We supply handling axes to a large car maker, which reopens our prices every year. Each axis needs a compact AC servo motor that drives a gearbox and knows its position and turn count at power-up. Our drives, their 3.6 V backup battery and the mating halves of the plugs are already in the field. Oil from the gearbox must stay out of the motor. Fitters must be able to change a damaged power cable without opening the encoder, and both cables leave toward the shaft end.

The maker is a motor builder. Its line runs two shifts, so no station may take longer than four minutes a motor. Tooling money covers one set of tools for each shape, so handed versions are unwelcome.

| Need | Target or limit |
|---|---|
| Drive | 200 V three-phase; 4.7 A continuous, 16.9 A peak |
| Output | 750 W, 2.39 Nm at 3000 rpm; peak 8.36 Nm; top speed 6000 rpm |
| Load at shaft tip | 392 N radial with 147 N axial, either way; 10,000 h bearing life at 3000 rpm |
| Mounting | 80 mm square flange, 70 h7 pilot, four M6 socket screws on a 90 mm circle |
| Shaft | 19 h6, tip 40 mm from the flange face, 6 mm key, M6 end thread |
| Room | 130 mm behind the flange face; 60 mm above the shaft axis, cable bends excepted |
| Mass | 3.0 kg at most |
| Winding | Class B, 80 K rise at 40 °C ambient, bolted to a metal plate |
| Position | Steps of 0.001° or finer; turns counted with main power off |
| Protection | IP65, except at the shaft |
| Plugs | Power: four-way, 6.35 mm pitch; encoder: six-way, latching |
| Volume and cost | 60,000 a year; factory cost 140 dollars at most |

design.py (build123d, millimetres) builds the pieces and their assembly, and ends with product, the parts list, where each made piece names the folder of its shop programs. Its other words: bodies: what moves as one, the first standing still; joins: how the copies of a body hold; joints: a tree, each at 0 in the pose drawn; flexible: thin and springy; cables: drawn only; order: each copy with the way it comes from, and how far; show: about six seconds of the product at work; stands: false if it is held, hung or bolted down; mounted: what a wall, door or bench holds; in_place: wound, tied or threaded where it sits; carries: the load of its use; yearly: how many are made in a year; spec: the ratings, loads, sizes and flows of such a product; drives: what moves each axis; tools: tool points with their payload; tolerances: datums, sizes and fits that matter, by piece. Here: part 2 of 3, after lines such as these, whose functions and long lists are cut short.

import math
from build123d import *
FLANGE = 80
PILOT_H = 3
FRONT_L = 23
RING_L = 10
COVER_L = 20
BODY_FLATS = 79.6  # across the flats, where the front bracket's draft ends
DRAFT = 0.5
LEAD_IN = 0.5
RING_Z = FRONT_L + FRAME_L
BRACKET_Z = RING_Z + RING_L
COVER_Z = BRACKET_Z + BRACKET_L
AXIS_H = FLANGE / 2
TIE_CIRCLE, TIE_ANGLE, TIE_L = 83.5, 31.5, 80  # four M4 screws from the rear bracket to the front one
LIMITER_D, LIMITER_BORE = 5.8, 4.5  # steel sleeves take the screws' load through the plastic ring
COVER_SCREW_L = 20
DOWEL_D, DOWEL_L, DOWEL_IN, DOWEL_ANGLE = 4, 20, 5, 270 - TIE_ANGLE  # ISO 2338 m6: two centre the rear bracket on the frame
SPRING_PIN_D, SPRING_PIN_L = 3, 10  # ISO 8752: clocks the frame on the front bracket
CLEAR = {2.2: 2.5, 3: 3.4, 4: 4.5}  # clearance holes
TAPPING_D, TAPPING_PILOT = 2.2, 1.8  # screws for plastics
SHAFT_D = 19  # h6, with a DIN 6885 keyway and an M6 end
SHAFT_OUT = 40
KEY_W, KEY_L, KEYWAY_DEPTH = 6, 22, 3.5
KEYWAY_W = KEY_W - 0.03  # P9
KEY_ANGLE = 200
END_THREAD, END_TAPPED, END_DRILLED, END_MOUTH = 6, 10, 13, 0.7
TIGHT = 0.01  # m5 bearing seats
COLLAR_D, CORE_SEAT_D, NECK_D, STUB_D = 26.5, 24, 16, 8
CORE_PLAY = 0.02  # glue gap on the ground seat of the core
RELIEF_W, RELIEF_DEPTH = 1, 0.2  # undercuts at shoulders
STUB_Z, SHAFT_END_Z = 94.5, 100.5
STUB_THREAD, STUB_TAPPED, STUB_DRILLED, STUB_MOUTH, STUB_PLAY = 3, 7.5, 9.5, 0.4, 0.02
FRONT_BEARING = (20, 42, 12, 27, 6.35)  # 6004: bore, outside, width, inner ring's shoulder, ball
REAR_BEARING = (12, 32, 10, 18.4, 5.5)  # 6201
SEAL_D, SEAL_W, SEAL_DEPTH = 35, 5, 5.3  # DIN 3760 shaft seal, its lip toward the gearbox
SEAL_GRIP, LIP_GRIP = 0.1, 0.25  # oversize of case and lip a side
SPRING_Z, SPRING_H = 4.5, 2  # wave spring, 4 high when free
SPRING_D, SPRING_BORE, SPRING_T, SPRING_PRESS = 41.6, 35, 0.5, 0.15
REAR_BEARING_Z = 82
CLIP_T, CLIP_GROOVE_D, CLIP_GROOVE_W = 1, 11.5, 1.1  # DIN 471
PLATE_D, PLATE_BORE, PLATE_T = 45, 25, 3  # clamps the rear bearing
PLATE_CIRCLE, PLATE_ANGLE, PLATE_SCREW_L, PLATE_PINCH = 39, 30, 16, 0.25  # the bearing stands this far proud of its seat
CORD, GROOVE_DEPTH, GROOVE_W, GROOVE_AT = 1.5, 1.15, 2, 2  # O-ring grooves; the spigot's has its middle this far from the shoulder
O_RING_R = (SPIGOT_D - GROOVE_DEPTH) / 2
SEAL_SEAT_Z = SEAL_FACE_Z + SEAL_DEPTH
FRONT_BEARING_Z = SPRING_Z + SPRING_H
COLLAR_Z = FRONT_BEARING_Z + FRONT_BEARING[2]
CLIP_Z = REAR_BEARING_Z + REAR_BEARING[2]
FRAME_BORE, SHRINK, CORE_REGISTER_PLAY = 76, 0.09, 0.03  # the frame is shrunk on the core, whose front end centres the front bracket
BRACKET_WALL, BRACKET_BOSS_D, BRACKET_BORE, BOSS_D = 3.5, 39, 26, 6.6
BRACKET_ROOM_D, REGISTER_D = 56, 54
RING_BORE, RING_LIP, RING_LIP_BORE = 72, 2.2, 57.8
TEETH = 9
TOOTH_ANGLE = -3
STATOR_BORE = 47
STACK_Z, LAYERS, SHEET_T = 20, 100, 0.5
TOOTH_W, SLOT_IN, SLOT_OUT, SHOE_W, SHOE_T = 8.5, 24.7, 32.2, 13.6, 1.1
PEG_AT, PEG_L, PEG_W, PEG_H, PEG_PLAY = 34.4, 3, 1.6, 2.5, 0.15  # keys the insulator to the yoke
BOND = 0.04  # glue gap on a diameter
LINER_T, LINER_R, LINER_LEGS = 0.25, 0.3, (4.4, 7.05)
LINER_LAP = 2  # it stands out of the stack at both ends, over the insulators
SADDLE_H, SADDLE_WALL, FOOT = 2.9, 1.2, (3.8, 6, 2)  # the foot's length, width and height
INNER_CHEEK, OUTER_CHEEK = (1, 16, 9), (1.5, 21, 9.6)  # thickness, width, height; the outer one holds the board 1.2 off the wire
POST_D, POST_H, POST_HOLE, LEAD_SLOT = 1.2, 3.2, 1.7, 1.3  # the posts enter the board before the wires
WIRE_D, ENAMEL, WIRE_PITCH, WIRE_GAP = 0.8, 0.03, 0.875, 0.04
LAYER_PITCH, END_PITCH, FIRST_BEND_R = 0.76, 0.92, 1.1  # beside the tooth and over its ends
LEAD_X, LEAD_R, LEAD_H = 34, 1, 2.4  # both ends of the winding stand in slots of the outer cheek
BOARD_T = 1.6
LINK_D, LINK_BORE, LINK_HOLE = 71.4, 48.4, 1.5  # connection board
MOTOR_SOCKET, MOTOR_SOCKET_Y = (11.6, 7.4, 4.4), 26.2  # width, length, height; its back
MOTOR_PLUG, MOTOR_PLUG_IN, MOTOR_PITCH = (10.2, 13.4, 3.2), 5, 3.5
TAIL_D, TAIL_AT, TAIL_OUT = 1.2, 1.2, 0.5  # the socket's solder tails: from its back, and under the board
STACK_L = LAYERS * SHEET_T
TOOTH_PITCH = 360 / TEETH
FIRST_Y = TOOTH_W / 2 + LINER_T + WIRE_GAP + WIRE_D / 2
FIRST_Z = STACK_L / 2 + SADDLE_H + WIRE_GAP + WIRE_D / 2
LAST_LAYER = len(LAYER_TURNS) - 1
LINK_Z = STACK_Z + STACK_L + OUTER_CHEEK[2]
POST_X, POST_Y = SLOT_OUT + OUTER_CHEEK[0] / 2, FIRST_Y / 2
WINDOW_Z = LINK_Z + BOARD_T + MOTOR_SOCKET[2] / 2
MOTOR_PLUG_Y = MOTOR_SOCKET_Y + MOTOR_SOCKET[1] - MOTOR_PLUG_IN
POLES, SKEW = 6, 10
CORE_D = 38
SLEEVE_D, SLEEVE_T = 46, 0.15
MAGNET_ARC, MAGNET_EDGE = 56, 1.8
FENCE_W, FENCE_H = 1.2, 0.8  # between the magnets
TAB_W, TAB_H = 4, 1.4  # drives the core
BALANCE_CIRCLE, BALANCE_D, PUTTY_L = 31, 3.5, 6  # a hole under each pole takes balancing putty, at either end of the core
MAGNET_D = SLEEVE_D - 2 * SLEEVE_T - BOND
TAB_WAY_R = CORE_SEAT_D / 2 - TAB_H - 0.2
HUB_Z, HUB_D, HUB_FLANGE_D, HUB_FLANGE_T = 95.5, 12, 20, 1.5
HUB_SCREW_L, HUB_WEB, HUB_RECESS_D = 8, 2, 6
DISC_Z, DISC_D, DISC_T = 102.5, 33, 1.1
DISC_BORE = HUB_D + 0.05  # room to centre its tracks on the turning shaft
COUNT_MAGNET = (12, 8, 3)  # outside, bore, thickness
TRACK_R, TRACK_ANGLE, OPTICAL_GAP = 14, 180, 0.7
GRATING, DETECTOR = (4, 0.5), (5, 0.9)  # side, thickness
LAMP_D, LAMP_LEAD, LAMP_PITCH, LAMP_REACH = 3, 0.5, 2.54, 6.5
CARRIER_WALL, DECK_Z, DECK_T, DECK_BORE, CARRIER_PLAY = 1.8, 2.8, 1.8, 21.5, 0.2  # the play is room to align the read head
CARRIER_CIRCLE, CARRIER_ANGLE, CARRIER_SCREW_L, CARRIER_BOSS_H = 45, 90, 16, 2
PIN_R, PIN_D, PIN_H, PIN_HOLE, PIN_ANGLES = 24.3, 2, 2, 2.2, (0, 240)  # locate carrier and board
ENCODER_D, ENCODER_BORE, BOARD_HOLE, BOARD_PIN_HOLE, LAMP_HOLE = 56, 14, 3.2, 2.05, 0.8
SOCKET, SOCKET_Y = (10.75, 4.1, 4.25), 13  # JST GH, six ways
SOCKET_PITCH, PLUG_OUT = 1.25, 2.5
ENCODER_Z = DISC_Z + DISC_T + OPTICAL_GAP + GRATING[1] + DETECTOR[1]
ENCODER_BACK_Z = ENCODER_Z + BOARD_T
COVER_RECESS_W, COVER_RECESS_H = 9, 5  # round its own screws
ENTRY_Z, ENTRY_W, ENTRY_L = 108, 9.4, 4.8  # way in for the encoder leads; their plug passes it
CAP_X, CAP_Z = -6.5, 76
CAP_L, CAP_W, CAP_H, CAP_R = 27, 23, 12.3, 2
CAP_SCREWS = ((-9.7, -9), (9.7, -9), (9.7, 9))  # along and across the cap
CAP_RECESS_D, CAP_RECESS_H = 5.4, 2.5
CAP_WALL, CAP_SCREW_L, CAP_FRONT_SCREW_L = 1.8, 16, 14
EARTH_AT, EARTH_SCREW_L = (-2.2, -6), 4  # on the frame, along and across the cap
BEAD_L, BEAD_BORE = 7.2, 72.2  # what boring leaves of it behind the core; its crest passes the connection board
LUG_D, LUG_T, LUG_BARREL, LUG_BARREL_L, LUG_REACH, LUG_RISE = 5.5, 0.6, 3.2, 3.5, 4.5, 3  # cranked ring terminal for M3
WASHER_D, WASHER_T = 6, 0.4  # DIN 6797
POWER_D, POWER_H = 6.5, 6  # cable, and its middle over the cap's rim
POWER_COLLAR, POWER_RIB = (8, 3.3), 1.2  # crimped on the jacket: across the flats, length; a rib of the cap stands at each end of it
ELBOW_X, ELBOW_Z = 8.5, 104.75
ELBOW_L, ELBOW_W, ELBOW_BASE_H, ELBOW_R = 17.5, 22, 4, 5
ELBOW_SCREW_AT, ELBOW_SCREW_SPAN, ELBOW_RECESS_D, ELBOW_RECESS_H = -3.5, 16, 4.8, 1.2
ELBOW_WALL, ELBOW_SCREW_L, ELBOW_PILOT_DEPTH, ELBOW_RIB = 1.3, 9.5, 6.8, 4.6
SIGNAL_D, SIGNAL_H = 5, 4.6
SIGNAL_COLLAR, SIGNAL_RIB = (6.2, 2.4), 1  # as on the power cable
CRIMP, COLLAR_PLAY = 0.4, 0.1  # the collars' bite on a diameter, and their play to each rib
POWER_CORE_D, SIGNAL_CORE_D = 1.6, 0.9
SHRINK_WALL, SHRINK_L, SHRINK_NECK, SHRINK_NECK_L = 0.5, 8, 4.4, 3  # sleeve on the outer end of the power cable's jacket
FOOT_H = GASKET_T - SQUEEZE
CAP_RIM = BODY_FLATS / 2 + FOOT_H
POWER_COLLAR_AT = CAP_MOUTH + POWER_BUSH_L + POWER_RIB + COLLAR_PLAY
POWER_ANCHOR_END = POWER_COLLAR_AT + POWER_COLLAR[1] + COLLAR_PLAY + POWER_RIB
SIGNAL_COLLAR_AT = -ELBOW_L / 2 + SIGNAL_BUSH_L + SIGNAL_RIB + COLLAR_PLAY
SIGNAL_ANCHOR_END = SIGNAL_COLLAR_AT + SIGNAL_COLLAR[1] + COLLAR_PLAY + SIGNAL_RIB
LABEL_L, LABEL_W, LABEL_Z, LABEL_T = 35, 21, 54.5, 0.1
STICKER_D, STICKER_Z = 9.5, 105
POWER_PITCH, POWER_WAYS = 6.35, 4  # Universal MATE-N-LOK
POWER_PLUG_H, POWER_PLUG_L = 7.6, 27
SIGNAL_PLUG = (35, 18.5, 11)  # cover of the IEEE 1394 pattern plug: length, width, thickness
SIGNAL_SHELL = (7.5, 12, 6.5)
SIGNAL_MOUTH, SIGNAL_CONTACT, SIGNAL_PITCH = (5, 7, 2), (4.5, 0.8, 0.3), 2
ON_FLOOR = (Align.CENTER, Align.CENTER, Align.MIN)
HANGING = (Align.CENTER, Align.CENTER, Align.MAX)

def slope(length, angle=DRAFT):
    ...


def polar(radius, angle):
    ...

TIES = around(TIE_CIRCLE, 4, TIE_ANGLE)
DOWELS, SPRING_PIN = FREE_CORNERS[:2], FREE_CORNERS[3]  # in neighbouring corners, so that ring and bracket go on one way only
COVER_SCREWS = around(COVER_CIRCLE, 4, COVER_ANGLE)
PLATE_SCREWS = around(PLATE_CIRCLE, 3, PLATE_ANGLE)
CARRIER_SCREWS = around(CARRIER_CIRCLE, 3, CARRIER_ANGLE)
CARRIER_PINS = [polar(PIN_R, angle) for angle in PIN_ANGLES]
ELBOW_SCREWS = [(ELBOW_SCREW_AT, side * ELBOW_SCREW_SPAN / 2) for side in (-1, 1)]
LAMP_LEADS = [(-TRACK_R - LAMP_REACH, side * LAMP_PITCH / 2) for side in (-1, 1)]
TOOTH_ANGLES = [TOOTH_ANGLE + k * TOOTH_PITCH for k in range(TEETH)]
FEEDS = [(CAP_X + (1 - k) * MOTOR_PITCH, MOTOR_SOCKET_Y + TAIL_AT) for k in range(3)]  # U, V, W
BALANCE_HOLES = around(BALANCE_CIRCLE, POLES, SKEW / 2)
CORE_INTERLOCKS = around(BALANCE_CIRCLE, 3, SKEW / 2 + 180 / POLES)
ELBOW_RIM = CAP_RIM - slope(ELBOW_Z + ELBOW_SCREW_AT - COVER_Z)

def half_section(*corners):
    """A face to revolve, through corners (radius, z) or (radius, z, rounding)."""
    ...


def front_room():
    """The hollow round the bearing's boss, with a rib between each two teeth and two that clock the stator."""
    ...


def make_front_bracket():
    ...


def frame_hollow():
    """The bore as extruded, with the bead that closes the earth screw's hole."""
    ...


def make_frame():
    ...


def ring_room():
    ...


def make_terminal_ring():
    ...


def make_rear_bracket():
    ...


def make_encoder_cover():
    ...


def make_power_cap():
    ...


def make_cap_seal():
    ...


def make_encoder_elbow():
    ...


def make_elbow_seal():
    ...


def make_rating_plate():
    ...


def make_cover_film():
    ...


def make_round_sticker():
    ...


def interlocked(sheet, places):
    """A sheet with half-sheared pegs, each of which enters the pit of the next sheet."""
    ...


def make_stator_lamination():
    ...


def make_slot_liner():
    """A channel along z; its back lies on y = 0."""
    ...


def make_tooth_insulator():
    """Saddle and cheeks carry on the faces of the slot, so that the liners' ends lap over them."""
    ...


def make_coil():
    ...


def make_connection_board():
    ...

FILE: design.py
def tooth_room():
    """The outside of a wound tooth, about the middle of the stack; the resin between its turns is left out."""
    skin, half = WIRE_D / 2 + WIRE_GAP, TOOTH_PITCH / 2
    side = [(SLOT_IN - 3, SHOE_W / 2), (SLOT_OUT - LINER_T, SHOE_W / 2), (SLOT_OUT - LINER_T, slope(SLOT_OUT - LINER_T, half + 1)), polar(FLANGE, half + 1)]
    with BuildPart() as room:
        with BuildSketch():
            Polygon(*[(x, -y) for x, y in side], *side[::-1], align=None)
        extrude(amount=STACK_L / 2, both=True)
        with BuildSketch(Plane.YZ.offset(SLOT_IN - INNER_CHEEK[0])):
            RectangleRounded(2 * (FIRST_Y + LAST_LAYER * LAYER_PITCH + skin), 2 * (FIRST_Z + LAST_LAYER * END_PITCH + skin), FIRST_BEND_R + LAST_LAYER * LAYER_PITCH)
        extrude(amount=POST_X - SLOT_IN + INNER_CHEEK[0])
        for (thick, width, height), x in ((INNER_CHEEK, SLOT_IN - INNER_CHEEK[0] / 2), (OUTER_CHEEK, POST_X)):
            with Locations((x, 0, 0)):
                Box(thick + BOND, width + BOND, STACK_L + 2 * height + BOND)
        with Locations((SLOT_OUT, 0, 0)):  # the liners' long legs, and the feet
            Box(2 * LINER_T, TOOTH_W + 2 * LINER_LEGS[1], STACK_L + 2 * LINER_LAP)
            Box(PEG_AT + FOOT[0] / 2 + PEG_PLAY - SLOT_OUT, FOOT[1] + BOND, STACK_L + 2 * FOOT[2] + BOND, align=(Align.MIN, Align.CENTER, Align.CENTER))
        with Locations((SLOT_OUT, 0, 0)):  # the posts and the ends of the wire
            Box(LEAD_X + skin - SLOT_OUT, 2 * (FIRST_Y + skin), STACK_L + 2 * (OUTER_CHEEK[2] + POST_H) + BOND, align=(Align.MIN, Align.CENTER, Align.CENTER))
    return room.part


def make_stator_resin():
    """Poured under vacuum round a mandrel of the stator's bore, up to the ring's lip; a dummy plug keeps the socket clear."""
    bore, top = STATOR_BORE / 2, BRACKET_Z - RING_LIP
    with BuildPart() as resin:
        add(front_room())
        with Locations((0, 0, RING_Z)):
            add(ring_room())
        with Locations((0, 0, STACK_Z)):
            Cylinder(FRAME_BORE / 2, RING_Z - BEAD_L - STACK_Z, align=ON_FLOOR)
        with BuildSketch(Plane.XY.offset(RING_Z)):
            add(frame_hollow())
            Circle(BEAD_BORE / 2)
        extrude(amount=-BEAD_L)
        revolve(half_section((0, COLLAR_Z - 1), (bore, COLLAR_Z - 1), (bore, top), (FLANGE, top), (FLANGE, BRACKET_Z), (0, BRACKET_Z)), Axis.Z, mode=Mode.SUBTRACT)
        room = tooth_room()
        with Locations((0, 0, STACK_Z + STACK_L / 2)):
            with PolarLocations(0, TEETH, TOOTH_ANGLE):
                add(room, mode=Mode.SUBTRACT)
        board = ring(LINK_D, LINK_BORE, BOARD_T)
        with Locations((0, 0, LINK_Z)):
            add(board, mode=Mode.SUBTRACT)
        with Locations((CAP_X, MOTOR_SOCKET_Y, top)):
            Box(MOTOR_SOCKET[0], MOTOR_PLUG[1], top - LINK_Z + TAIL_OUT, align=(Align.CENTER, Align.MIN, Align.MAX), mode=Mode.SUBTRACT)
    return resin.part


# Rotor


def shaft_corners():
    """The outside of the shaft from its tip to its rear end, as (radius, z)."""
    tip, front, rear = SHAFT_D / 2, (FRONT_BEARING[0] + TIGHT) / 2, (REAR_BEARING[0] + TIGHT) / 2
    collar, seat, neck, stub = COLLAR_D / 2, (CORE_SEAT_D - CORE_PLAY) / 2, NECK_D / 2, (STUB_D - STUB_PLAY) / 2
    seat_end = STACK_Z + STACK_L + 1

    def relief(r, z, way):
        return [(r - RELIEF_DEPTH, z), (r - RELIEF_DEPTH, z + way * RELIEF_W), (r, z + way * RELIEF_W)][::way]

    return [
        (tip - LEAD_IN, -SHAFT_OUT), (tip, LEAD_IN - SHAFT_OUT), (tip, -PILOT_H), (front, -PILOT_H), *relief(front, COLLAR_Z, -1),
        (collar, COLLAR_Z), (collar, STACK_Z), *relief(seat, STACK_Z, 1), (seat, seat_end - LEAD_IN), (seat - LEAD_IN, seat_end),
        (neck, seat_end), (neck, REAR_BEARING_Z), *relief(rear, REAR_BEARING_Z, 1),
        (rear, CLIP_Z), (CLIP_GROOVE_D / 2, CLIP_Z), (CLIP_GROOVE_D / 2, CLIP_Z + CLIP_GROOVE_W), (rear, CLIP_Z + CLIP_GROOVE_W),
        (rear, STUB_Z - LEAD_IN), (rear - LEAD_IN, STUB_Z), *relief(stub, STUB_Z, 1), (stub, SHAFT_END_Z - LEAD_IN), (stub - LEAD_IN, SHAFT_END_Z)]


def make_shaft():
    with BuildPart() as shaft:
        revolve(half_section((0, -SHAFT_OUT), *shaft_corners(), (0, SHAFT_END_Z)), Axis.Z)
        with Locations(Plane((0, 0, -SHAFT_OUT), z_dir=(0, 0, -1))):
            CounterSinkHole(END_THREAD / 2, END_THREAD / 2 + END_MOUTH, END_TAPPED, 60)
            Hole(2.5, END_DRILLED)
        with Locations((0, 0, SHAFT_END_Z)):
            CounterSinkHole(STUB_THREAD / 2, STUB_THREAD / 2 + STUB_MOUTH, STUB_TAPPED, 60)
            Hole(1.25, STUB_DRILLED)
        with BuildSketch(Plane.YZ.offset(SHAFT_D / 2 - KEYWAY_DEPTH)):
            with Locations((0, -SHAFT_OUT)):
                SlotCenterToCenter(2 * KEY_L, KEYWAY_W, rotation=90)
        extrude(amount=KEYWAY_DEPTH, mode=Mode.SUBTRACT)
        with Locations((TAB_WAY_R, 0, COLLAR_Z)):  # keyway for the tabs of the laminations
            Box(COLLAR_D, TAB_W, STACK_L + 4, align=(Align.MIN, Align.CENTER, Align.MIN), mode=Mode.SUBTRACT)
    return shaft.part


def rotor_sheet():
    """The poles stand half the skew off the tab, so that a pack turned over gives the second row."""
    with BuildPart() as sheet:
        with BuildSketch():
            Circle(CORE_D / 2)
            with PolarLocations(CORE_D / 2, POLES, SKEW / 2 + 180 / POLES):
                RectangleRounded(2 * FENCE_H, FENCE_W, 0.3)
            Circle(CORE_SEAT_D / 2, mode=Mode.SUBTRACT)
            with Locations((CORE_SEAT_D / 2, 0)):
                RectangleRounded(2 * TAB_H, TAB_W - 0.1, 0.3)
            with Locations(*BALANCE_HOLES):
                Circle(BALANCE_D / 2, mode=Mode.SUBTRACT)
        extrude(amount=SHEET_T)
    return sheet.part


def make_rotor_lamination():
    return interlocked(rotor_sheet(), CORE_INTERLOCKS)


def make_balancing_putty():
    """As much as the keyway of the core calls for; the balancing machine sets hole and amount for each rotor."""
    with BuildPart() as putty:
        Cylinder((BALANCE_D - BOND) / 2, PUTTY_L, align=HANGING)
    return putty.part


def make_magnet():
    inner, crown, half = (CORE_D + BOND) / 2, MAGNET_D / 2, MAGNET_ARC / 2
    with BuildPart() as magnet:
        with BuildSketch():
            with BuildLine():
                for middle, edge in ((inner, inner), (crown, inner + MAGNET_EDGE)):
                    ThreePointArc(polar(edge, -half), (middle, 0), polar(edge, half))
                for angle in (-half, half):
                    Line(polar(inner, angle), polar(inner + MAGNET_EDGE, angle))
            make_face()
        extrude(amount=STACK_L / 2 - 0.1)
    return magnet.part


def ring(outside, bore, height, edge=0):
    with BuildPart() as part:
        with BuildSketch():
            Circle(outside / 2)
            Circle(bore / 2, mode=Mode.SUBTRACT)
        extrude(amount=height)
        if edge:
            chamfer(part.edges().filter_by(GeomType.CIRCLE), edge)
    return part.part


def make_magnet_sleeve():
    return ring(SLEEVE_D, SLEEVE_D - 2 * SLEEVE_T, STACK_L)


def make_bearing_plate():
    with BuildPart() as plate:
        add(ring(PLATE_D, PLATE_BORE, PLATE_T))
        with Locations(*PLATE_SCREWS):
            Hole(1.5)
    return plate.part


# Encoder


def hub_corners():
    """The outside of the hub from its front to its nose, as (radius, z)."""
    r, flange, nose = HUB_D / 2, HUB_FLANGE_D / 2, (COUNT_MAGNET[1] - 0.15) / 2
    seat = DISC_Z - HUB_Z
    step = seat + DISC_T + 0.2
    end = step + COUNT_MAGNET[2]
    return [(r - 0.3, 0), (r, 0.3), (r, seat - HUB_FLANGE_T), (flange, seat - HUB_FLANGE_T), (flange, seat), (r, seat), (r, step - 0.3), (r - 0.3, step), (nose, step), (nose, end - 0.3), (nose - 0.3, end)]


def make_disc_hub():
    corners, floor = hub_corners(), SHAFT_END_Z - HUB_Z
    with BuildPart() as hub:
        inside = [(HUB_RECESS_D / 2, corners[-1][1]), (HUB_RECESS_D / 2, floor + HUB_WEB), (CLEAR[3] / 2, floor + HUB_WEB), (CLEAR[3] / 2, floor), (STUB_D / 2, floor), (STUB_D / 2, 0.3), (STUB_D / 2 + 0.3, 0)]
        revolve(half_section(*corners, *inside), Axis.Z)
    return hub.part


def make_optical_carrier():
    """Its wall is widest at the top of the deck, so that parting line and gate lie behind the rear bracket's spigot."""
    height, outside = ENCODER_Z - COVER_Z, (REGISTER_D - CARRIER_PLAY) / 2
    inside, deck_top = outside - CARRIER_WALL, DECK_Z + DECK_T
    up, down, pilot = slope(height - DECK_Z), slope(DECK_Z), outside - slope(deck_top)
    with BuildPart() as carrier:
        wall = half_section(
            (inside + down, 0), (pilot - 0.4, 0), (pilot, 0.4), (outside, deck_top), (outside - slope(height - deck_top), height), (inside + up, height), (inside, deck_top, 0.5),
            (DECK_BORE / 2 + 0.05, deck_top), (DECK_BORE / 2, DECK_Z), (inside, DECK_Z, 0.5))
        revolve(wall, Axis.Z)
        for places, d in ((CARRIER_SCREWS, BOSS_D), (CARRIER_PINS, 2 * PIN_D)):
            with Locations(*[(x, y, DECK_Z) for x, y in places]):
                Cone(d / 2, d / 2 - up, height - DECK_Z, align=ON_FLOOR)
                Cone(d / 2 - down, d / 2, DECK_Z, align=HANGING)
        with Locations(*[(x, y, height) for x, y in CARRIER_PINS]):
            Cone(PIN_D / 2, PIN_D / 2 - 0.1, PIN_H, align=ON_FLOOR)
        with Locations(CARRIER_PINS[0]):
            Cone(PIN_D / 2 - 0.1, PIN_D / 2, PIN_H, align=HANGING)
        with Locations((*polar(TRACK_R, TRACK_ANGLE), DECK_Z)):  # the lamp's socket
            Cone(LAMP_D / 2 + 1.4, LAMP_D / 2 + 1.3, DECK_T + 2, align=ON_FLOOR)
            Cone(LAMP_D / 2 + 0.05, LAMP_D / 2 + 0.1, DECK_T + 2, align=ON_FLOOR, mode=Mode.SUBTRACT)
        with BuildSketch(Plane.XY.offset(deck_top)):
            with Locations((LAMP_LEADS[0][0], 0)):
                SlotCenterToCenter(LAMP_PITCH, 1.4, rotation=90)
        extrude(amount=-DECK_T, taper=1, mode=Mode.SUBTRACT)
        with Locations(*[(x, y, DECK_Z) for x, y in CARRIER_SCREWS]):
            Cone(CLEAR[3] / 2, CLEAR[3] / 2 + up, height - DECK_Z, align=ON_FLOOR, mode=Mode.SUBTRACT)
            Cone(CLEAR[3] / 2 + down, CLEAR[3] / 2, DECK_Z, align=HANGING, mode=Mode.SUBTRACT)
    return carrier.part


def make_encoder_board():
    with BuildPart() as board:
        with BuildSketch():
            Circle(ENCODER_D / 2)
            for places, d in (([(0, 0)], ENCODER_BORE), (CARRIER_SCREWS, BOARD_HOLE), (CARRIER_PINS, BOARD_PIN_HOLE), (LAMP_LEADS, LAMP_HOLE)):
                with Locations(*places):
                    Circle(d / 2, mode=Mode.SUBTRACT)
        extrude(amount=BOARD_T)
    return board.part


# Bought parts


def inner_ring(bore, outside, width, shoulder, ball):
    with BuildPart() as part:
        add(ring(shoulder, bore, width, 0.5))
        with Locations((0, 0, width / 2)):
            Torus((bore + outside) / 4, ball / 2 + 0.02, mode=Mode.SUBTRACT)
    return part.part


def outer_ring(bore, outside, width, shoulder, ball):
    """With both seals."""
    r, race, lip = outside / 2, (outside + bore - shoulder) / 2, shoulder / 2 + 0.3
    side = [(race, 1.3), (lip, 1.3), (lip, 0.5), (race + 1, 0.5), (race + 1, 0), (r - 0.5, 0), (r, 0.5)]
    with BuildPart() as part:
        revolve(half_section(*side, *[(x, width - z) for x, z in side[::-1]]), Axis.Z)
        with Locations((0, 0, width / 2)):
            Torus((bore + outside) / 4, ball / 2)  # the row of balls
    return part.part


def make_front_inner_ring():
    return inner_ring(*FRONT_BEARING)


def make_front_outer_ring():
    return outer_ring(*FRONT_BEARING)


def make_rear_inner_ring():
    return inner_ring(*REAR_BEARING)


def make_rear_outer_ring():
    return outer_ring(*REAR_BEARING)


def make_oil_seal():
    """Its back lies on z = 0."""
    r = FRONT_BEARING[0] / 2 - LIP_GRIP
    room = SEAL_D / 2 + SEAL_GRIP - r
    case = [(0.93, 0), (1, 0.1), (1, 0.9), (0.93, 1), (0.76, 1), (0.72, 0.95), (0.72, 0.28)]
    lip = [(0.3, 0.28), (0.25, 0.42), (0.3, 0.56), (0.42, 0.6), (0.42, 0.72), (0.3, 0.76), (0.36, 0.88), (0.23, 0.95), (0, 0.72), (0.2, 0.28), (0.22, 0)]
    with BuildPart() as seal:
        revolve(half_section(*[(r + a * room, b * SEAL_W) for a, b in case], *[(r + a * SEAL_W, b * SEAL_W) for a, b in lip]), Axis.Z)
    return seal.part


def make_wave_spring():
    wave = (SPRING_H - SPRING_T) / 2 + SPRING_PRESS
    rims = [Edge.make_spline([(*polar(d / 2, a), wave + polar(wave, 3 * a)[0]) for a in range(0, 360, 10)], periodic=True) for d in (SPRING_BORE, SPRING_D)]
    with BuildPart() as spring:
        extrude(Face.make_surface_from_curves(*rims), SPRING_T, dir=(0, 0, 1))
    return spring.part


def make_circlip():
    r = CLIP_GROOVE_D / 2
    with BuildPart() as clip:
        with BuildSketch():
            with Locations((0, 0.4)):
                Circle(r + 1.4)
            with Locations((0, -0.6 * r)):
                Rectangle(10, r, align=(Align.CENTER, Align.MAX))
            Circle(r + 3.3, mode=Mode.INTERSECT)
            Circle(r, mode=Mode.SUBTRACT)
            Rectangle(3.3, 2 * r, align=(Align.CENTER, Align.MAX), mode=Mode.SUBTRACT)
            with Locations((-3.3, -6.5), (3.3, -6.5)):
                Circle(0.85, mode=Mode.SUBTRACT)
        extrude(amount=CLIP_T)
    return clip.part


def make_bracket_o_ring():
    """As it lies in its groove, where it presses on the floor and on the mating face alike."""
    with BuildPart() as part:
        Torus(O_RING_R, CORD / 2)
    return part.part


def make_key():
    with BuildPart() as key:
        Box(KEY_W, KEY_W, KEY_L, align=(Align.MIN, Align.CENTER, Align.MIN))
        chamfer(key.edges(), 0.3)
    return key.part


def make_spring_pin():
    """As it sits, closed from 3.5."""
    with BuildPart() as pin:
        add(ring(SPRING_PIN_D + 0.05, SPRING_PIN_D - 1.15, SPRING_PIN_L, 0.2))
        Box(SPRING_PIN_D, 0.2, SPRING_PIN_L, align=(Align.MIN, Align.CENTER, Align.MIN), mode=Mode.SUBTRACT)
    return pin.part


def make_dowel():
    with BuildPart() as dowel:
        Cylinder(DOWEL_D / 2, DOWEL_L, align=ON_FLOOR)
        chamfer(dowel.edges().filter_by(GeomType.CIRCLE), 0.4)
    return dowel.part


def make_compression_limiter():
    return ring(LIMITER_D, LIMITER_BORE, RING_L)


def cap_screw(d, length, head, key):
    with BuildPart() as screw:
        revolve(half_section((0, -length), (0.38 * d, -length), (d / 2, 0.12 * d - length), (d / 2, 0), (head / 2, 0), (head / 2, 0.9 * d), (head / 2 - 0.1 * d, d), (0, d)), Axis.Z)
        with BuildSketch(Plane.XY.offset(d)):
            RegularPolygon(key / 2, 6, major_radius=False)
        extrude(amount=-0.55 * d, mode=Mode.SUBTRACT)
    return screw.part


def pan_screw(d, length, head, height, tapping=False):
    tip, point = (0.1 * d, 0.8 * d) if tapping else (0.38 * d, 0.12 * d)
    with BuildPart() as screw:
        revolve(half_section((0, -length), (tip, -length), (d / 2, point - length), (d / 2, 0), (head / 2, 0), (head / 2, height, 0.55 * height), (0, height)), Axis.Z)
        with BuildSketch(Plane.XY.offset(height)):
            Rectangle(0.5 * head, 0.12 * head)
            Rectangle(0.12 * head, 0.5 * head)
        extrude(amount=-0.6 * height, mode=Mode.SUBTRACT)
    return screw.part


def make_bracket_screw():
    return cap_screw(4, TIE_L, 7, 3)


def make_hub_screw():
    return cap_screw(3, HUB_SCREW_L, 5.5, 2.5)


def make_cover_screw():
    return pan_screw(3, COVER_SCREW_L, 5.6, 2.4)


def make_encoder_screw():
    return pan_screw(3, CARRIER_SCREW_L, 5.6, 2.4)


def make_plate_screw():
    return pan_screw(3, PLATE_SCREW_L, 5.6, 2.4)


def make_earth_screw():
    return pan_screw(3, EARTH_SCREW_L, 5.6, 2.4)


def make_cap_front_screw():
    return pan_screw(2, CAP_FRONT_SCREW_L, 4, 1.6)


def make_cap_rear_screw():
    return pan_screw(TAPPING_D, CAP_SCREW_L, 4.2, 1.8, tapping=True)


def make_elbow_screw():
    return pan_screw(TAPPING_D, ELBOW_SCREW_L, 4.2, 1.8, tapping=True)


def make_earth_lug():
    knee, barrel = WASHER_D / 2 + 0.1, LUG_RISE - LUG_BARREL / 2
    with BuildPart() as lug:
        Cylinder(LUG_D / 2, LUG_T, align=ON_FLOOR)
        with BuildSketch(Plane.YZ):
            Polygon((0, 0), (knee + LUG_T / 2, 0), (LUG_REACH, barrel), (LUG_REACH + 1, barrel), (LUG_REACH + 1, barrel + LUG_T), (LUG_REACH - LUG_T / 2, barrel + LUG_T), (knee, LUG_T), (0, LUG_T), align=None)
        extrude(amount=LUG_BARREL / 2 - 0.2, both=True)
        with BuildSketch(Plane.XZ.offset(-LUG_REACH)):
            with Locations((0, LUG_RISE)):
                Circle(LUG_BARREL / 2 - 0.05)
                Circle(POWER_CORE_D / 2, mode=Mode.SUBTRACT)
        extrude(amount=-LUG_BARREL_L)
        Hole(1.6)
    return lug.part


def crimp_collar(collar, cable):
    """As it is crimped to a hexagon, into the jacket; it lies along x."""
    flats, length = collar
    with BuildPart() as part:
        with BuildSketch(Plane.YZ):
            RegularPolygon(flats / 2, 6, major_radius=False)
            Circle((cable - CRIMP) / 2, mode=Mode.SUBTRACT)
        extrude(amount=length)
    return part.part


def make_power_collar():
    return crimp_collar(POWER_COLLAR, POWER_D)


def make_signal_collar():
    return crimp_collar(SIGNAL_COLLAR, SIGNAL_D)


def make_shrink_sleeve():
    """The jacket ends at z = 0, the cores run on along z."""
    jacket, neck = POWER_D / 2, SHRINK_NECK / 2
    inside = [(jacket, -SHRINK_L), (jacket, 0), (neck, SHRINK_NECK_L / 2), (neck, SHRINK_NECK_L)]
    with BuildPart() as sleeve:
        revolve(half_section(*inside, *[(r + SHRINK_WALL, z, 1.5 * (k in (1, 2))) for k, (r, z) in enumerate(inside[::-1])]), Axis.Z)
    return sleeve.part


def motor_plug_outline(play):
    """One corner is cut off, so that it goes in one way only."""
    width, _, height = MOTOR_PLUG
    with BuildSketch(Plane.XZ) as outline:
        Rectangle(width + 2 * play, height + 2 * play)
        chamfer(outline.vertices().group_by(Axis.X)[0].sort_by(Axis.Y)[-1], 0.8)
    return outline.sketch


def make_motor_socket():
    """Its back lies on y = 0; its pins are left out."""
    width, length, height = MOTOR_SOCKET
    with BuildPart() as socket:
        Box(width, length, height, align=(Align.CENTER, Align.MIN, Align.MIN))
        extrude(Pos(0, length, height / 2) * motor_plug_outline(0.05), MOTOR_PLUG_IN, dir=(0, -1, 0), mode=Mode.SUBTRACT)
        with Locations((0, TAIL_AT, 0)):
            with GridLocations(MOTOR_PITCH, 0, 3, 1):
                Cylinder(TAIL_D / 2, BOARD_T + TAIL_OUT, align=HANGING)
    return socket.part

def make_motor_plug():
    """Its nose lies on y = 0."""
    with BuildPart() as plug:
        extrude(motor_plug_outline(0), MOTOR_PLUG[1], dir=(0, 1, 0))
        with BuildSketch(Plane.XZ.offset(-MOTOR_PLUG[1])):
            with GridLocations(MOTOR_PITCH, 0, 3, 1):
                Circle(POWER_CORE_D / 2)
        extrude(amount=3, mode=Mode.SUBTRACT)
    return plug.part


def make_earth_washer():
    with BuildPart() as washer:
        add(ring(WASHER_D, 3.2, WASHER_T))
        with PolarLocations(WASHER_D / 2, 6):
            Box(1.4, 1.2, WASHER_T, align=ON_FLOOR, mode=Mode.SUBTRACT)
    return washer.part


def make_code_disc():
    return ring(DISC_D, DISC_BORE, DISC_T)


def make_count_magnet():
    return ring(*COUNT_MAGNET, 0.2)


def tile(side, thickness):
    with BuildPart() as part:
        Box(side, side, thickness, align=HANGING)
    return part.part


def make_detector():
    return tile(*DETECTOR)


def make_grating():
    return tile(*GRATING)


def make_lamp():
    """Its flange ends at z = 0; the leads are formed to reach the board past the disc."""
    top = ENCODER_BACK_Z + 1 - COVER_Z - DECK_Z
    with BuildPart() as lamp:
        revolve(half_section((0, -1), (1.9, -1), (1.9, 0), (LAMP_D / 2, 0), (LAMP_D / 2, 4.2, 1.4), (0, 4.2)), Axis.Z)
        for _, y in LAMP_LEADS:
            with BuildLine() as lead:
                FilletPolyline((0, y, -0.5), (0, y, -1.8), (-LAMP_REACH, y, -1.8), (-LAMP_REACH, y, top), radius=0.6)
            with BuildSketch(Plane((0, y, -0.5))):
                Circle(LAMP_LEAD / 2)
            sweep(path=lead.wire())
    return lamp.part


def make_board_socket():
    width, length, height = SOCKET
    with BuildPart() as socket:
        Box(width, length, height, align=ON_FLOOR)
        with Locations((0, 1, height / 2)):
            Box(width - 2, length, height - 1.2, mode=Mode.SUBTRACT)
        with Locations((0, 1, height)):  # keyway, which takes the plug's latch
            Box(3, length, 2, mode=Mode.SUBTRACT)
    return socket.part


def make_board_plug():
    width, length, height = SOCKET
    with BuildPart() as plug:
        with Locations((0, 1 - length / 2, height / 2)):
            Box(width - 2.1, length - 1 + PLUG_OUT, height - 1.3, align=(Align.CENTER, Align.MIN, Align.CENTER))
        with Locations((0, 1, height - 0.5)):
            Box(2.8, length, 1)
        with BuildSketch(Plane.XZ.offset(-length / 2 - PLUG_OUT)):
            with Locations((0, height / 2)):
                with GridLocations(SOCKET_PITCH, 0, 6, 1):
                    Circle(SIGNAL_CORE_D / 2)
        extrude(amount=2, mode=Mode.SUBTRACT)
    return plug.part


def make_power_plug():
    """Its mating face lies on z = 0, the leads enter from -z."""
    width = POWER_WAYS * POWER_PITCH + 0.6
    with BuildPart() as plug:
        with BuildSketch():
            RectangleRounded(width, POWER_PLUG_H, 0.8)
        extrude(amount=-POWER_PLUG_L + 9)
        with Locations((0, 0, -12)):
            Box(15, 15, 2)  # finger grips
            Box(width + 5, POWER_PLUG_H, 2)
        with Locations(*[(side * (width / 2 + 2.2), 0, -1) for side in (-1, 1)]):
            Box(1.2, POWER_PLUG_H, 17, align=HANGING)  # latches
        with Locations(*[(side * (width / 2 + 1.6), 0, -1) for side in (-1, 1)]):
            Box(2.2, POWER_PLUG_H, 2, align=HANGING)
        with GridLocations(POWER_PITCH, 0, POWER_WAYS, 1):
            Cylinder(2.9, POWER_PLUG_L, align=HANGING)
            Hole(2, 9)
            Hole(1.05, POWER_PLUG_L)
    return plug.part


def make_power_contact():
    with BuildPart() as contact:
        revolve(half_section((0, -POWER_PLUG_L + 2), (1.05, -POWER_PLUG_L + 2), (1.05, -1, 0.8), (0, -1)), Axis.Z)
    return contact.part


def shell_outline(inset):
    """Six-sided, so that it goes in one way only."""
    _, width, thickness = SIGNAL_SHELL
    y, z = width / 2 - inset, thickness / 2 - inset
    with BuildSketch(Plane.YZ) as outline:
        Polygon((-y + 2, -z), (y, -z), (y, z), (-y + 2, z), (-y, z - 2), (-y, 2 - z), align=None)
        fillet(outline.vertices(), 0.8 - inset)
    return outline.sketch


def make_encoder_plug():
    """Its front lies on x = 0, the cable enters from -x."""
    length, width, thickness = SIGNAL_PLUG
    side = [(0, width / 2 - 1), (-1.5, width / 2), (-13, width / 2), (-16, width / 2 - 2.5), (-length + 6, width / 2 - 2.5), (-length, 5)]
    with BuildPart() as plug:
        with BuildSketch():
            Polygon(*side, *[(x, -y) for x, y in side[::-1]], align=None)
        extrude(amount=thickness / 2, both=True)
        chamfer(plug.edges().filter_by(Plane.XY), 1)
        with Locations((-23, width / 2 - 2), (-23, 2 - width / 2)):  # release buttons
            Box(9, 3, 6)
        with Locations((0, width / 2 - 1.7), (0, 1.7 - width / 2)):  # latch guards
            Box(6, 2, 5)
        with Locations((3, width / 2 - 1.7), (3, 1.7 - width / 2)):
            Box(4, 1, 3, mode=Mode.SUBTRACT)
        with Locations((-11, 0, thickness / 2), (-11, 0, -thickness / 2)):  # seam of the two halves
            Box(0.4, width, 0.6, mode=Mode.SUBTRACT)
        extrude(shell_outline(0), -4, mode=Mode.SUBTRACT)
        with Locations(Plane.YZ.offset(-length)):
            Hole(SIGNAL_D / 2, 3)
    return plug.part


def make_encoder_plug_shell():
    with BuildPart() as shell:
        for inset, mode in ((0, Mode.ADD), (0.4, Mode.SUBTRACT)):
            extrude(Pos(-4, 0, 0) * shell_outline(inset), SIGNAL_SHELL[0] + 4, mode=mode)
    return shell.part


def make_encoder_plug_insert():
    with BuildPart() as insert:
        extrude(Pos(-4, 0, 0) * shell_outline(0.4), SIGNAL_SHELL[0] + 4)
        with Locations((SIGNAL_SHELL[0], 0.5, 0)):
            Box(*SIGNAL_MOUTH, align=(Align.MAX, Align.CENTER, Align.CENTER), mode=Mode.SUBTRACT)
    return insert.part


def make_encoder_contact():
    """It lies under z = 0, from x = 0 on."""
    with BuildPart() as contact:
        Box(*SIGNAL_CONTACT, align=(Align.MIN, Align.CENTER, Align.MAX))
        chamfer(contact.edges().group_by(Axis.X)[-1].sort_by(Axis.Z)[0], 0.2)
    return contact.part


# Places

MOTOR = Location(Plane((0, 0, AXIS_H), x_dir=(0, 1, 0), z_dir=(1, 0, 0)))
ROTOR = MOTOR * Rot(0, 0, KEY_ANGLE)
OVER = Rot(180, 0, 0)
TOOTH = [MOTOR * Rot(0, 0, angle) * Pos(0, 0, STACK_Z + STACK_L / 2) for angle in TOOTH_ANGLES]
FRONT_PACK = ROTOR * Pos(0, 0, STACK_Z + STACK_L / 2) * OVER
REAR_PACK = ROTOR * Pos(0, 0, STACK_Z + STACK_L / 2)
CAP = Pos(CAP_Z, CAP_X, AXIS_H + CAP_RIM)
ELBOW = Pos(ELBOW_Z, ELBOW_X, AXIS_H + ELBOW_RIM)
LUG = CAP * Pos(*EARTH_AT, -FOOT_H)
BOARD_SOCKET = MOTOR * Pos(ELBOW_X, SOCKET_Y, ENCODER_BACK_Z)
POWER_PLUG = Location(Plane((-19.3, -26, 21.3), x_dir=(1, 0, 0.2), z_dir=(-0.05, -1, 0.25)))
POWER_END, POWER_END_WAY = (-32, 21, 17.5), (0.5, -0.45, -0.74)
JACKET_END = Location(Plane(POWER_END, z_dir=POWER_END_WAY))
ENCODER_PLUG = Pos(-56, -50, 16.3) * Rot(0, 0, -118) * Rot(0, -13, 0) * Rot(57, 0, 0)


def at(z, place=(0, 0)):
    return MOTOR * Pos(*place, z)


def on_side(z, start, draft=0):
    """On the flat that faces -y, of a piece that begins at start."""
    return Pos(z, slope(z - start, draft) - BODY_FLATS / 2, AXIS_H) * Rot(0, 0, draft) * Rot(90, 0, 0)


if __name__ == "__main__":
    stator_lamination, rotor_lamination = make_stator_lamination(), make_rotor_lamination()
    liner, insulator, coil, magnet = make_slot_liner(), make_tooth_insulator(), make_coil(), make_magnet()
    cover_screw, encoder_screw, bracket_screw, plate_screw = make_cover_screw(), make_encoder_screw(), make_bracket_screw(), make_plate_screw()
    cap_screw_rear, elbow_screw, seal_ring, contact = make_cap_rear_screw(), make_elbow_screw(), make_bracket_o_ring(), make_power_contact()
    cap_seats = [CAP * Pos(*place, CAP_H - CAP_RECESS_H) for place in CAP_SCREWS]
    dowel, limiter, putty, signal_contact = make_dowel(), make_compression_limiter(), make_balancing_putty(), make_encoder_contact()
    mouth = ENCODER_PLUG * Pos(SIGNAL_SHELL[0] - SIGNAL_MOUTH[0], 0.5, 0)
    assembly = Compound(children=[
        at(0) * make_front_bracket(),  # Front bracket-1
        at(FRONT_L) * make_frame(),  # Frame-1
        at(RING_Z) * make_terminal_ring(),  # Terminal ring-1
        at(BRACKET_Z) * make_rear_bracket(),  # Rear bracket-1
        at(COVER_Z) * make_encoder_cover(),  # Encoder cover-1
        *[at(z) * seal_ring for z in (BRACKET_Z + GROOVE_DEPTH / 2, COVER_Z + GROOVE_AT)],  # Bracket O-ring
        at(FRONT_L - SPRING_PIN_L / 2, SPRING_PIN) * make_spring_pin(),  # Spring pin-1
        *[at(RING_Z - DOWEL_IN, place) * dowel for place in DOWELS],  # Dowel
        *[at(RING_Z, place) * limiter for place in TIES],  # Compression limiter
        *[at(COVER_Z, place) * bracket_screw for place in TIES],  # Bracket screw
        *[at(COVER_Z + COVER_L - COVER_RECESS_H, place) * cover_screw for place in COVER_SCREWS],  # Cover screw
        *[tooth * Pos(0, 0, k * SHEET_T - STACK_L / 2) * stator_lamination for tooth in TOOTH for k in range(LAYERS)],  # Stator lamination
        *[tooth * turn * Pos((SLOT_IN + SLOT_OUT) / 2, TOOTH_W / 2, 0) * liner for tooth in TOOTH for turn in (Pos(), OVER)],  # Slot liner
        *[tooth * turn * Pos(0, 0, STACK_L / 2) * insulator for tooth in TOOTH for turn in (Pos(), OVER)],  # Tooth insulator
        *[tooth * coil for tooth in TOOTH],  # Coil
        at(LINK_Z) * make_connection_board(),  # Connection board-1
        at(LINK_Z + BOARD_T, (CAP_X, MOTOR_SOCKET_Y)) * make_motor_socket(),  # Motor socket-1
        at(WINDOW_Z, (CAP_X, MOTOR_PLUG_Y)) * make_motor_plug(),  # Motor plug-1
        at(0) * make_stator_resin(),  # Stator resin-1
        ROTOR * make_shaft(),  # Shaft-1
        ROTOR * Pos(SHAFT_D / 2 - KEYWAY_DEPTH, 0, -SHAFT_OUT) * make_key(),  # Key-1
        *[pack * Pos(0, 0, k * SHEET_T) * rotor_lamination for pack in (FRONT_PACK, REAR_PACK) for k in range(LAYERS // 2)],  # Rotor lamination
        *[pack * Rot(0, 0, k * 360 / POLES + SKEW / 2) * Pos(0, 0, 0.05) * magnet for pack in (FRONT_PACK, REAR_PACK) for k in range(POLES)],  # Magnet
        *[pack * Pos(*BALANCE_HOLES[0], STACK_L / 2) * putty for pack in (FRONT_PACK, REAR_PACK)],  # Balancing putty
        at(STACK_Z) * make_magnet_sleeve(),  # Magnet sleeve-1
        at(SEAL_SEAT_Z) * OVER * make_oil_seal(),  # Oil seal-1
        at(SPRING_Z - SPRING_PRESS) * make_wave_spring(),  # Wave spring-1
        at(FRONT_BEARING_Z) * make_front_inner_ring(),  # Front inner ring-1
        at(FRONT_BEARING_Z) * make_front_outer_ring(),  # Front outer ring-1
        at(REAR_BEARING_Z) * make_rear_inner_ring(),  # Rear inner ring-1
        at(REAR_BEARING_Z) * make_rear_outer_ring(),  # Rear outer ring-1
        at(CLIP_Z) * make_circlip(),  # Circlip-1
        at(REAR_BEARING_Z - PLATE_T) * make_bearing_plate(),  # Bearing plate-1
        *[at(COVER_Z, place) * plate_screw for place in PLATE_SCREWS],  # Plate screw
        LUG * make_earth_lug(),  # Earth lug-1
        LUG * Pos(0, 0, LUG_T) * make_earth_washer(),  # Earth washer-1
        LUG * Pos(0, 0, LUG_T + WASHER_T) * make_earth_screw(),  # Earth screw-1
        at(HUB_Z) * make_disc_hub(),  # Disc hub-1
        at(SHAFT_END_Z + HUB_WEB) * make_hub_screw(),  # Hub screw-1
        at(DISC_Z) * make_code_disc(),  # Code disc-1
        at(HUB_Z + hub_corners()[-1][1] - COUNT_MAGNET[2]) * make_count_magnet(),  # Count magnet-1
        at(COVER_Z) * make_optical_carrier(),  # Optical carrier-1
        at(COVER_Z + DECK_Z, polar(TRACK_R, TRACK_ANGLE)) * make_lamp(),  # Lamp-1
        at(ENCODER_Z) * make_encoder_board(),  # Encoder board-1
        at(ENCODER_Z, polar(TRACK_R, TRACK_ANGLE)) * make_detector(),  # Detector-1
        at(ENCODER_Z - DETECTOR[1], polar(TRACK_R, TRACK_ANGLE)) * make_grating(),  # Grating-1
        *[at(ENCODER_BACK_Z, place) * encoder_screw for place in CARRIER_SCREWS],  # Encoder screw
        BOARD_SOCKET * make_board_socket(),  # Board socket-1
        BOARD_SOCKET * make_board_plug(),  # Board plug-1
        CAP * make_cap_seal(),  # Cap seal-1
        CAP * Pos(POWER_COLLAR_AT, 0, POWER_H) * make_power_collar(),  # Power collar-1
        CAP * make_power_cap(),  # Power cap-1
        cap_seats[0] * make_cap_front_screw(),  # Cap front screw-1
        *[seat * cap_screw_rear for seat in cap_seats[1:]],  # Cap rear screw
        ELBOW * make_elbow_seal(),  # Elbow seal-1
        ELBOW * Pos(SIGNAL_COLLAR_AT, 0, SIGNAL_H) * make_signal_collar(),  # Signal collar-1
        ELBOW * make_encoder_elbow(),  # Encoder elbow-1
        *[ELBOW * Pos(*place, ELBOW_BASE_H - ELBOW_RECESS_H) * elbow_screw for place in ELBOW_SCREWS],  # Elbow screw
        on_side(LABEL_Z, FRONT_L) * make_rating_plate(),  # Rating plate-1
        on_side(LABEL_Z, FRONT_L) * Pos(0, 0, LABEL_T) * make_cover_film(),  # Cover film-1
        on_side(STICKER_Z, COVER_Z, DRAFT) * make_round_sticker(),  # Round sticker-1
        JACKET_END * make_shrink_sleeve(),  # Shrink sleeve-1
        POWER_PLUG * make_power_plug(),  # Power plug-1
        *[POWER_PLUG * Pos((k - 1.5) * POWER_PITCH, 0, 0) * contact for k in range(POWER_WAYS)],  # Power contact
        ENCODER_PLUG * make_encoder_plug(),  # Encoder plug-1
        ENCODER_PLUG * make_encoder_plug_shell(),  # Encoder plug shell-1
        ENCODER_PLUG * make_encoder_plug_insert(),  # Encoder plug insert-1
        *[mouth * turn * Pos(0, k * SIGNAL_PITCH, SIGNAL_MOUTH[2] / 2) * signal_contact for turn in (Pos(), OVER) for k in (-1, 0, 1)],  # Encoder contact
    ])


def copies(name, count, first=1):
    return [f"{name}-{k}" for k in range(first, first + count)]


def put(names, way=(1, 0, 0), travel=30):
    return {"put": [names] if isinstance(names, str) else names, "from": way, "travel": travel}


def way_of(place, direction):
    return tuple((place * Pos(*direction)).position - place.position)


def lead(d, finish, place, *stations):
    """A cable through stations (point, direction), given in the coordinates of place."""
    return {"d": d, "finish": finish, "through": [["stator", tuple((place * Pos(*point)).position), way_of(place, way)] for point, way in stations]}


def stacked(name, sheets, way=(1, 0, 0)):
    """The blanking die stacks these, a sheet at each stroke: a pack reaches the line as one part."""
    return {"group": name, "steps": [put(sheet, way, 5) for sheet in sheets]}


def tooth_steps(k):
    return [
        put(f"@tooth pack {k + 1}"),
        put(f"Slot liner-{2 * k + 1}", way_of(TOOTH[k], (0, 1, 0)), 15),
        put(f"Slot liner-{2 * k + 2}", way_of(TOOTH[k], (0, -1, 0)), 15),
        put(f"Tooth insulator-{2 * k + 1}", travel=10),
        put(f"Tooth insulator-{2 * k + 2}", FRONT, 10),
        {"put": [f"Coil-{k + 1}"], "in_place": "wound"}]


def made(folder, material, finish):
    return {"folder": folder, "material": material, "finish": finish}


def bought(name, material, finish, grams, **more):
    return {"bought": name, "material": material, "finish": finish, "grams": grams, **more}


FRONT, REAR, UP, DOWN = (-1, 0, 0), (1, 0, 0), (0, 0, 1), (0, 0, -1)
FLAME_PROOF, LAMINATION = "PBT-GF30 V0", "electrical steel M400-50A"
POWER_PLUG_NAME = "Universal MATE-N-LOK plug, 4 ways with crimp pins, 600 V 19 A"
ENCODER_PLUG_NAME = "IEEE 1394 pattern latching cable plug, 6 ways, shielded"
BEARING_NAME = "sealed deep groove ball bearing {}-2RZ C3, {} x {} x {}, polyurea grease for 150 C"  # C3: the m5 seats take up part of the clearance
FRONT_BEARING_NAME, REAR_BEARING_NAME = BEARING_NAME.format(6004, *FRONT_BEARING), BEARING_NAME.format(6201, *REAR_BEARING)
CONNECTOR_NAME = "JST GH connector, 6 ways, 50 V 1 A"
MOTOR_CONNECTOR_NAME = "keyed wire-to-board power connector, 3 ways at 3.5, 500 V, 15 A, 30 A peak"

POWER_AXIS, SIGNAL_AXIS = AXIS_H + CAP_RIM + POWER_H, AXIS_H + ELBOW_RIM + SIGNAL_H
POWER_STRIPPED, SIGNAL_STRIPPED = POWER_ANCHOR_END + 0.5, ELBOW_Z + SIGNAL_ANCHOR_END + 0.3  # the jackets end behind the collars' rear ribs
CORE_LAY, TAIL_TWIST = 1.15, 90  # the four cores' circle in the jacket, and their angle at its outer end
CORE_COLOURS = ("red plastic", "white plastic", "blue plastic", "green plastic")  # U, V, W, earth: pins 1 to 4
SIGNAL_COLOURS = ("red plastic", "black plastic", "orange plastic", "white plastic", "light blue plastic", "grey plastic")  # pins 1 to 6


def in_jacket(k):
    across, high = polar(CORE_LAY, 90 * k)
    return (POWER_STRIPPED, across, POWER_H + high), REAR


def phase_core(k):
    """From the jacket through the cap into the motor plug."""
    plug = (WINDOW_Z - CAP_Z, FEEDS[k][0] - CAP_X)
    top = MOTOR_PLUG_Y + MOTOR_PLUG[1] - CAP_RIM
    return lead(POWER_CORE_D, CORE_COLOURS[k], CAP, in_jacket(k), ((plug[0] - 5, plug[1], POWER_H + 0.3), REAR), ((*plug, top + 0.3), DOWN), ((*plug, top - 2), DOWN))


def earth_core():
    """It runs in a slack loop to its lug, so that it is the last core to be pulled."""
    along, mouth, height = EARTH_AT[0], EARTH_AT[1] + LUG_REACH + LUG_BARREL_L, LUG_RISE - FOOT_H
    loop = (((along + 1, 0.3, POWER_H - CORE_LAY - 0.3), (1, 0.2, -0.1)), ((along + 5.8, 5, 2.6), (0, 1, -0.3)), ((along + 2.6, 8.4, height), FRONT), ((along, mouth + 3, height), (0, -1, 0)))
    return lead(POWER_CORE_D, CORE_COLOURS[3], CAP, in_jacket(3), *loop, ((along, mouth - LUG_BARREL_L + 0.5, height), (0, -1, 0)))


def power_tail(k):
    """From the end of the jacket to its pin."""
    pin = POWER_PLUG * Pos((1.5 - k) * POWER_PITCH, 0, 2 - POWER_PLUG_L)
    neck = [(tuple((JACKET_END * Pos(*polar(CORE_LAY, TAIL_TWIST + 90 * k), z)).position), POWER_END_WAY) for z in (0, SHRINK_NECK_L)]
    return lead(POWER_CORE_D, CORE_COLOURS[k], Pos(), *neck, (tuple(pin.position), way_of(pin, UP)))


def signal_core(k):
    """From the board's plug through the cover and the elbow into the jacket."""
    across, row = (1 - k // 2) * 1.1, (k % 2 - 0.5) * 1.1
    x, z, top = ELBOW_X + across, ENTRY_Z + row, ELBOW_RIM + SIGNAL_H + row
    pin = (ELBOW_X + (2.5 - k) * SOCKET_PITCH, SOCKET_Y + SOCKET[1] / 2 + PLUG_OUT - 1, ENCODER_BACK_Z + SOCKET[2] / 2)
    return lead(SIGNAL_CORE_D, SIGNAL_COLOURS[k], MOTOR, (pin, (0, 1, 0)), ((pin[0], pin[1] + 2, pin[2]), (0, 1, 0)),
                ((x + across, ENCODER_D / 2 - 0.6, ENCODER_BACK_Z + 1.5 + row), (0, 1, -0.15)), ((x, ELBOW_RIM - 5, z), (0, 1, 0)),
                ((x, top - (z - SIGNAL_STRIPPED), z), (0, 1, 0)), ((x, top, SIGNAL_STRIPPED), (0, 0, -1)))


product = {
    "name": "AC servo motor, 750 W, 200 V, 80 mm flange",
    "yearly": 60000,
    "pieces": {
        "Front bracket": made("front_bracket", "aluminium A380", "black paint"),  # pilot, flange face and bores are masked and stay bright; one finish is named
        "Frame": made("frame", "aluminium 6063-T6", "black paint"),  # its bore, its ends and the earth lug's seat are masked
        "Terminal ring": made("terminal_ring", FLAME_PROOF, "#2b2b2d plastic"),
        "Rear bracket": made("rear_bracket", "aluminium A380", "black paint"),
        "Encoder cover": made("encoder_cover", FLAME_PROOF, "black plastic"),
        "Power cap": made("power_cap", FLAME_PROOF, "black plastic"),
        "Cap seal": made("cap_seal", "rubber NBR", "black rubber"),
        "Encoder elbow": made("encoder_elbow", FLAME_PROOF, "black plastic"),
        "Elbow seal": made("elbow_seal", "rubber NBR", "black rubber"),
        "Rating plate": made("rating_plate", "PET", "white plastic"),
        "Cover film": made("cover_film", "PET", "clear"),
        "Round sticker": made("round_sticker", "PET", "light grey plastic"),
        "Stator lamination": made("stator_lamination", LAMINATION, "steel"),
        "Slot liner": made("slot_liner", "PET", "white plastic"),
        "Tooth insulator": made("tooth_insulator", FLAME_PROOF, "#e6dfc8 plastic"),
        "Coil": {**made("coil", "copper", "copper"), "flexible": True},  # soft wire, not springy: it is wound on its tooth, then potted
        "Connection board": made("connection_board", "FR4", "green plastic"),
        "Shaft": made("shaft", "steel C45", "bright steel"),
        "Rotor lamination": made("rotor_lamination", LAMINATION, "steel"),
        "Magnet sleeve": made("magnet_sleeve", "stainless steel 304", "stainless steel"),
        "Bearing plate": made("bearing_plate", "steel DC01", "zinc steel"),
        "Disc hub": made("disc_hub", "aluminium 6061-T6", "aluminium"),
        "Optical carrier": made("optical_carrier", "PPS-GF40", "black plastic"),
        "Encoder board": made("encoder_board", "FR4", "green plastic"),
        "Magnet": bought("sintered neodymium arc magnet N42SH, 56 degrees, 3.8 x 25, nickel-plated", "neodymium", "nickel", 11.9),
        "Stator resin": bought("poured epoxy potting resin, mineral-filled, 1 W/mK, class F, UL 94 V-0", "epoxy", "black plastic", 110),
        "Balancing putty": bought("two-part epoxy balancing putty, 2 g/cm3", "epoxy", "blue plastic", 0.11),
        "Key": bought("square-ended parallel key DIN6885 B 6 x 6 x 22, steel C45", "steel C45", "bright steel", 6.2),
        "Front inner ring": bought(FRONT_BEARING_NAME, "steel", "bright steel", 20),
        "Front outer ring": bought(FRONT_BEARING_NAME, "steel", "bright steel", 49),
        "Rear inner ring": bought(REAR_BEARING_NAME, "steel", "bright steel", 10),
        "Rear outer ring": bought(REAR_BEARING_NAME, "steel", "bright steel", 27),
        "Oil seal": bought("rotary shaft seal 20 x 35 x 5, type A, fkm", "rubber", "black rubber", 7),
        "Wave spring": bought("wave spring washer for bearing 6004, 41.6 x 35 x 0.5, 4 high, 75 N at 2", "spring steel", "bright steel", 1.6, flexible=True),
        "Circlip": bought("shaft circlip DIN 471 12 x 1, groove 11.5 x 1.1", "spring steel", "blackened spring steel", 0.5),
        "Bracket O-ring": {"bought": "ORING 59x1.5"},
        "Spring pin": bought("slotted spring pin ISO 8752 3 x 10, heavy duty, 6.32 kN", "spring steel", "oiled spring steel", 0.33, flexible=True),
        "Dowel": {"bought": "ISO2338 4x20"},
        "Compression limiter": bought("compression limiter for M4, 5.8 x 4.5 x 10, steel", "steel", "zinc steel", 0.83),
        "Bracket screw": {"bought": "ISO4762 M4x80"},
        "Cover screw": {"bought": "ISO7045 M3x20"},
        "Encoder screw": {"bought": "ISO7045 M3x16"},
        "Plate screw": {"bought": "ISO7045 M3x16"},
        "Earth screw": {"bought": "ISO7045 M3x4"},
        "Earth washer": bought("toothed lock washer DIN 6797 A 3.2", "spring steel", "zinc steel", 0.05),
        "Hub screw": {"bought": "ISO4762 M3x8"},
        "Cap front screw": {"bought": "ISO7045 M2x14", "finish": "blackened steel"},
        "Cap rear screw": {"bought": "TAPPING 2.2x16", "finish": "blackened steel"},
        "Elbow screw": {"bought": "TAPPING 2.2x9.5", "finish": "blackened steel"},
        "Earth lug": bought("bare crimp ring terminal M3, 0.5-1 mm2, cranked", "copper", "tin", 0.3),
        "Power collar": bought("crimp sleeve for 6.5 cable, crimped to a hexagon of 8", "brass", "nickel", 0.7),
        "Signal collar": bought("crimp sleeve for 5 cable, crimped to a hexagon of 6.2", "brass", "nickel", 0.35),
        "Shrink sleeve": bought("heat-shrink sleeve 9.5 to 4.4, 11 long", "rubber", "black rubber", 0.15),
        "Code disc": bought("chromed glass encoder code disc 33 x 12.05 x 1.1, 1024 lines with nonius tracks, true to its bore within 0.01", "glass", "clear", 2),
        "Grating": bought("chromed glass encoder reticle 4 x 4 x 0.5", "glass", "clear", 0.02),
        "Detector": bought("photodiode array for nonius encoders iC-PN3324, QFN32, 5 V", "epoxy", "black plastic", 0.06),
        "Lamp": bought("collimated infrared LED 3 mm, 850 nm, 50 mA, with formed leads", "epoxy", "clear", 0.12),
        "Count magnet": bought("ring magnet 12 x 8 x 3, magnetised across, samarium cobalt", "samarium cobalt", "nickel", 1.5),
        "Board socket": bought(CONNECTOR_NAME, "PA6", "white plastic", 0.2),
        "Board plug": bought(CONNECTOR_NAME, "PA6", "white plastic", 0.2),
        "Motor socket": bought(MOTOR_CONNECTOR_NAME, "PA6-GF30", "white plastic", 0.9),
        "Motor plug": bought(MOTOR_CONNECTOR_NAME, "PA6-GF30", "white plastic", 1),
        "Power plug": bought(POWER_PLUG_NAME, "PA6", "white plastic", 4),
        "Power contact": bought(POWER_PLUG_NAME, "brass", "tin", 0.4),
        "Encoder plug": bought(ENCODER_PLUG_NAME, "PBT-GF30", "grey plastic", 6),
        "Encoder plug shell": bought(ENCODER_PLUG_NAME, "steel", "nickel", 1.3),
        "Encoder plug insert": bought(ENCODER_PLUG_NAME, "PBT-GF30", "black plastic", 1),
        "Encoder contact": bought(ENCODER_PLUG_NAME, "phosphor bronze", "gold", 0.01),
    },
    "bodies": {
        "stator": ["Front bracket-1", "Frame-1"],
        "rotor": ["Shaft-1", "Key-1", *copies("Rotor lamination", LAYERS), *copies("Magnet", 2 * POLES), "Magnet sleeve-1", *copies("Balancing putty", 2),
                  "Front inner ring-1", "Rear inner ring-1", "Circlip-1", "Disc hub-1", "Hub screw-1", "Code disc-1", "Count magnet-1"],
    },
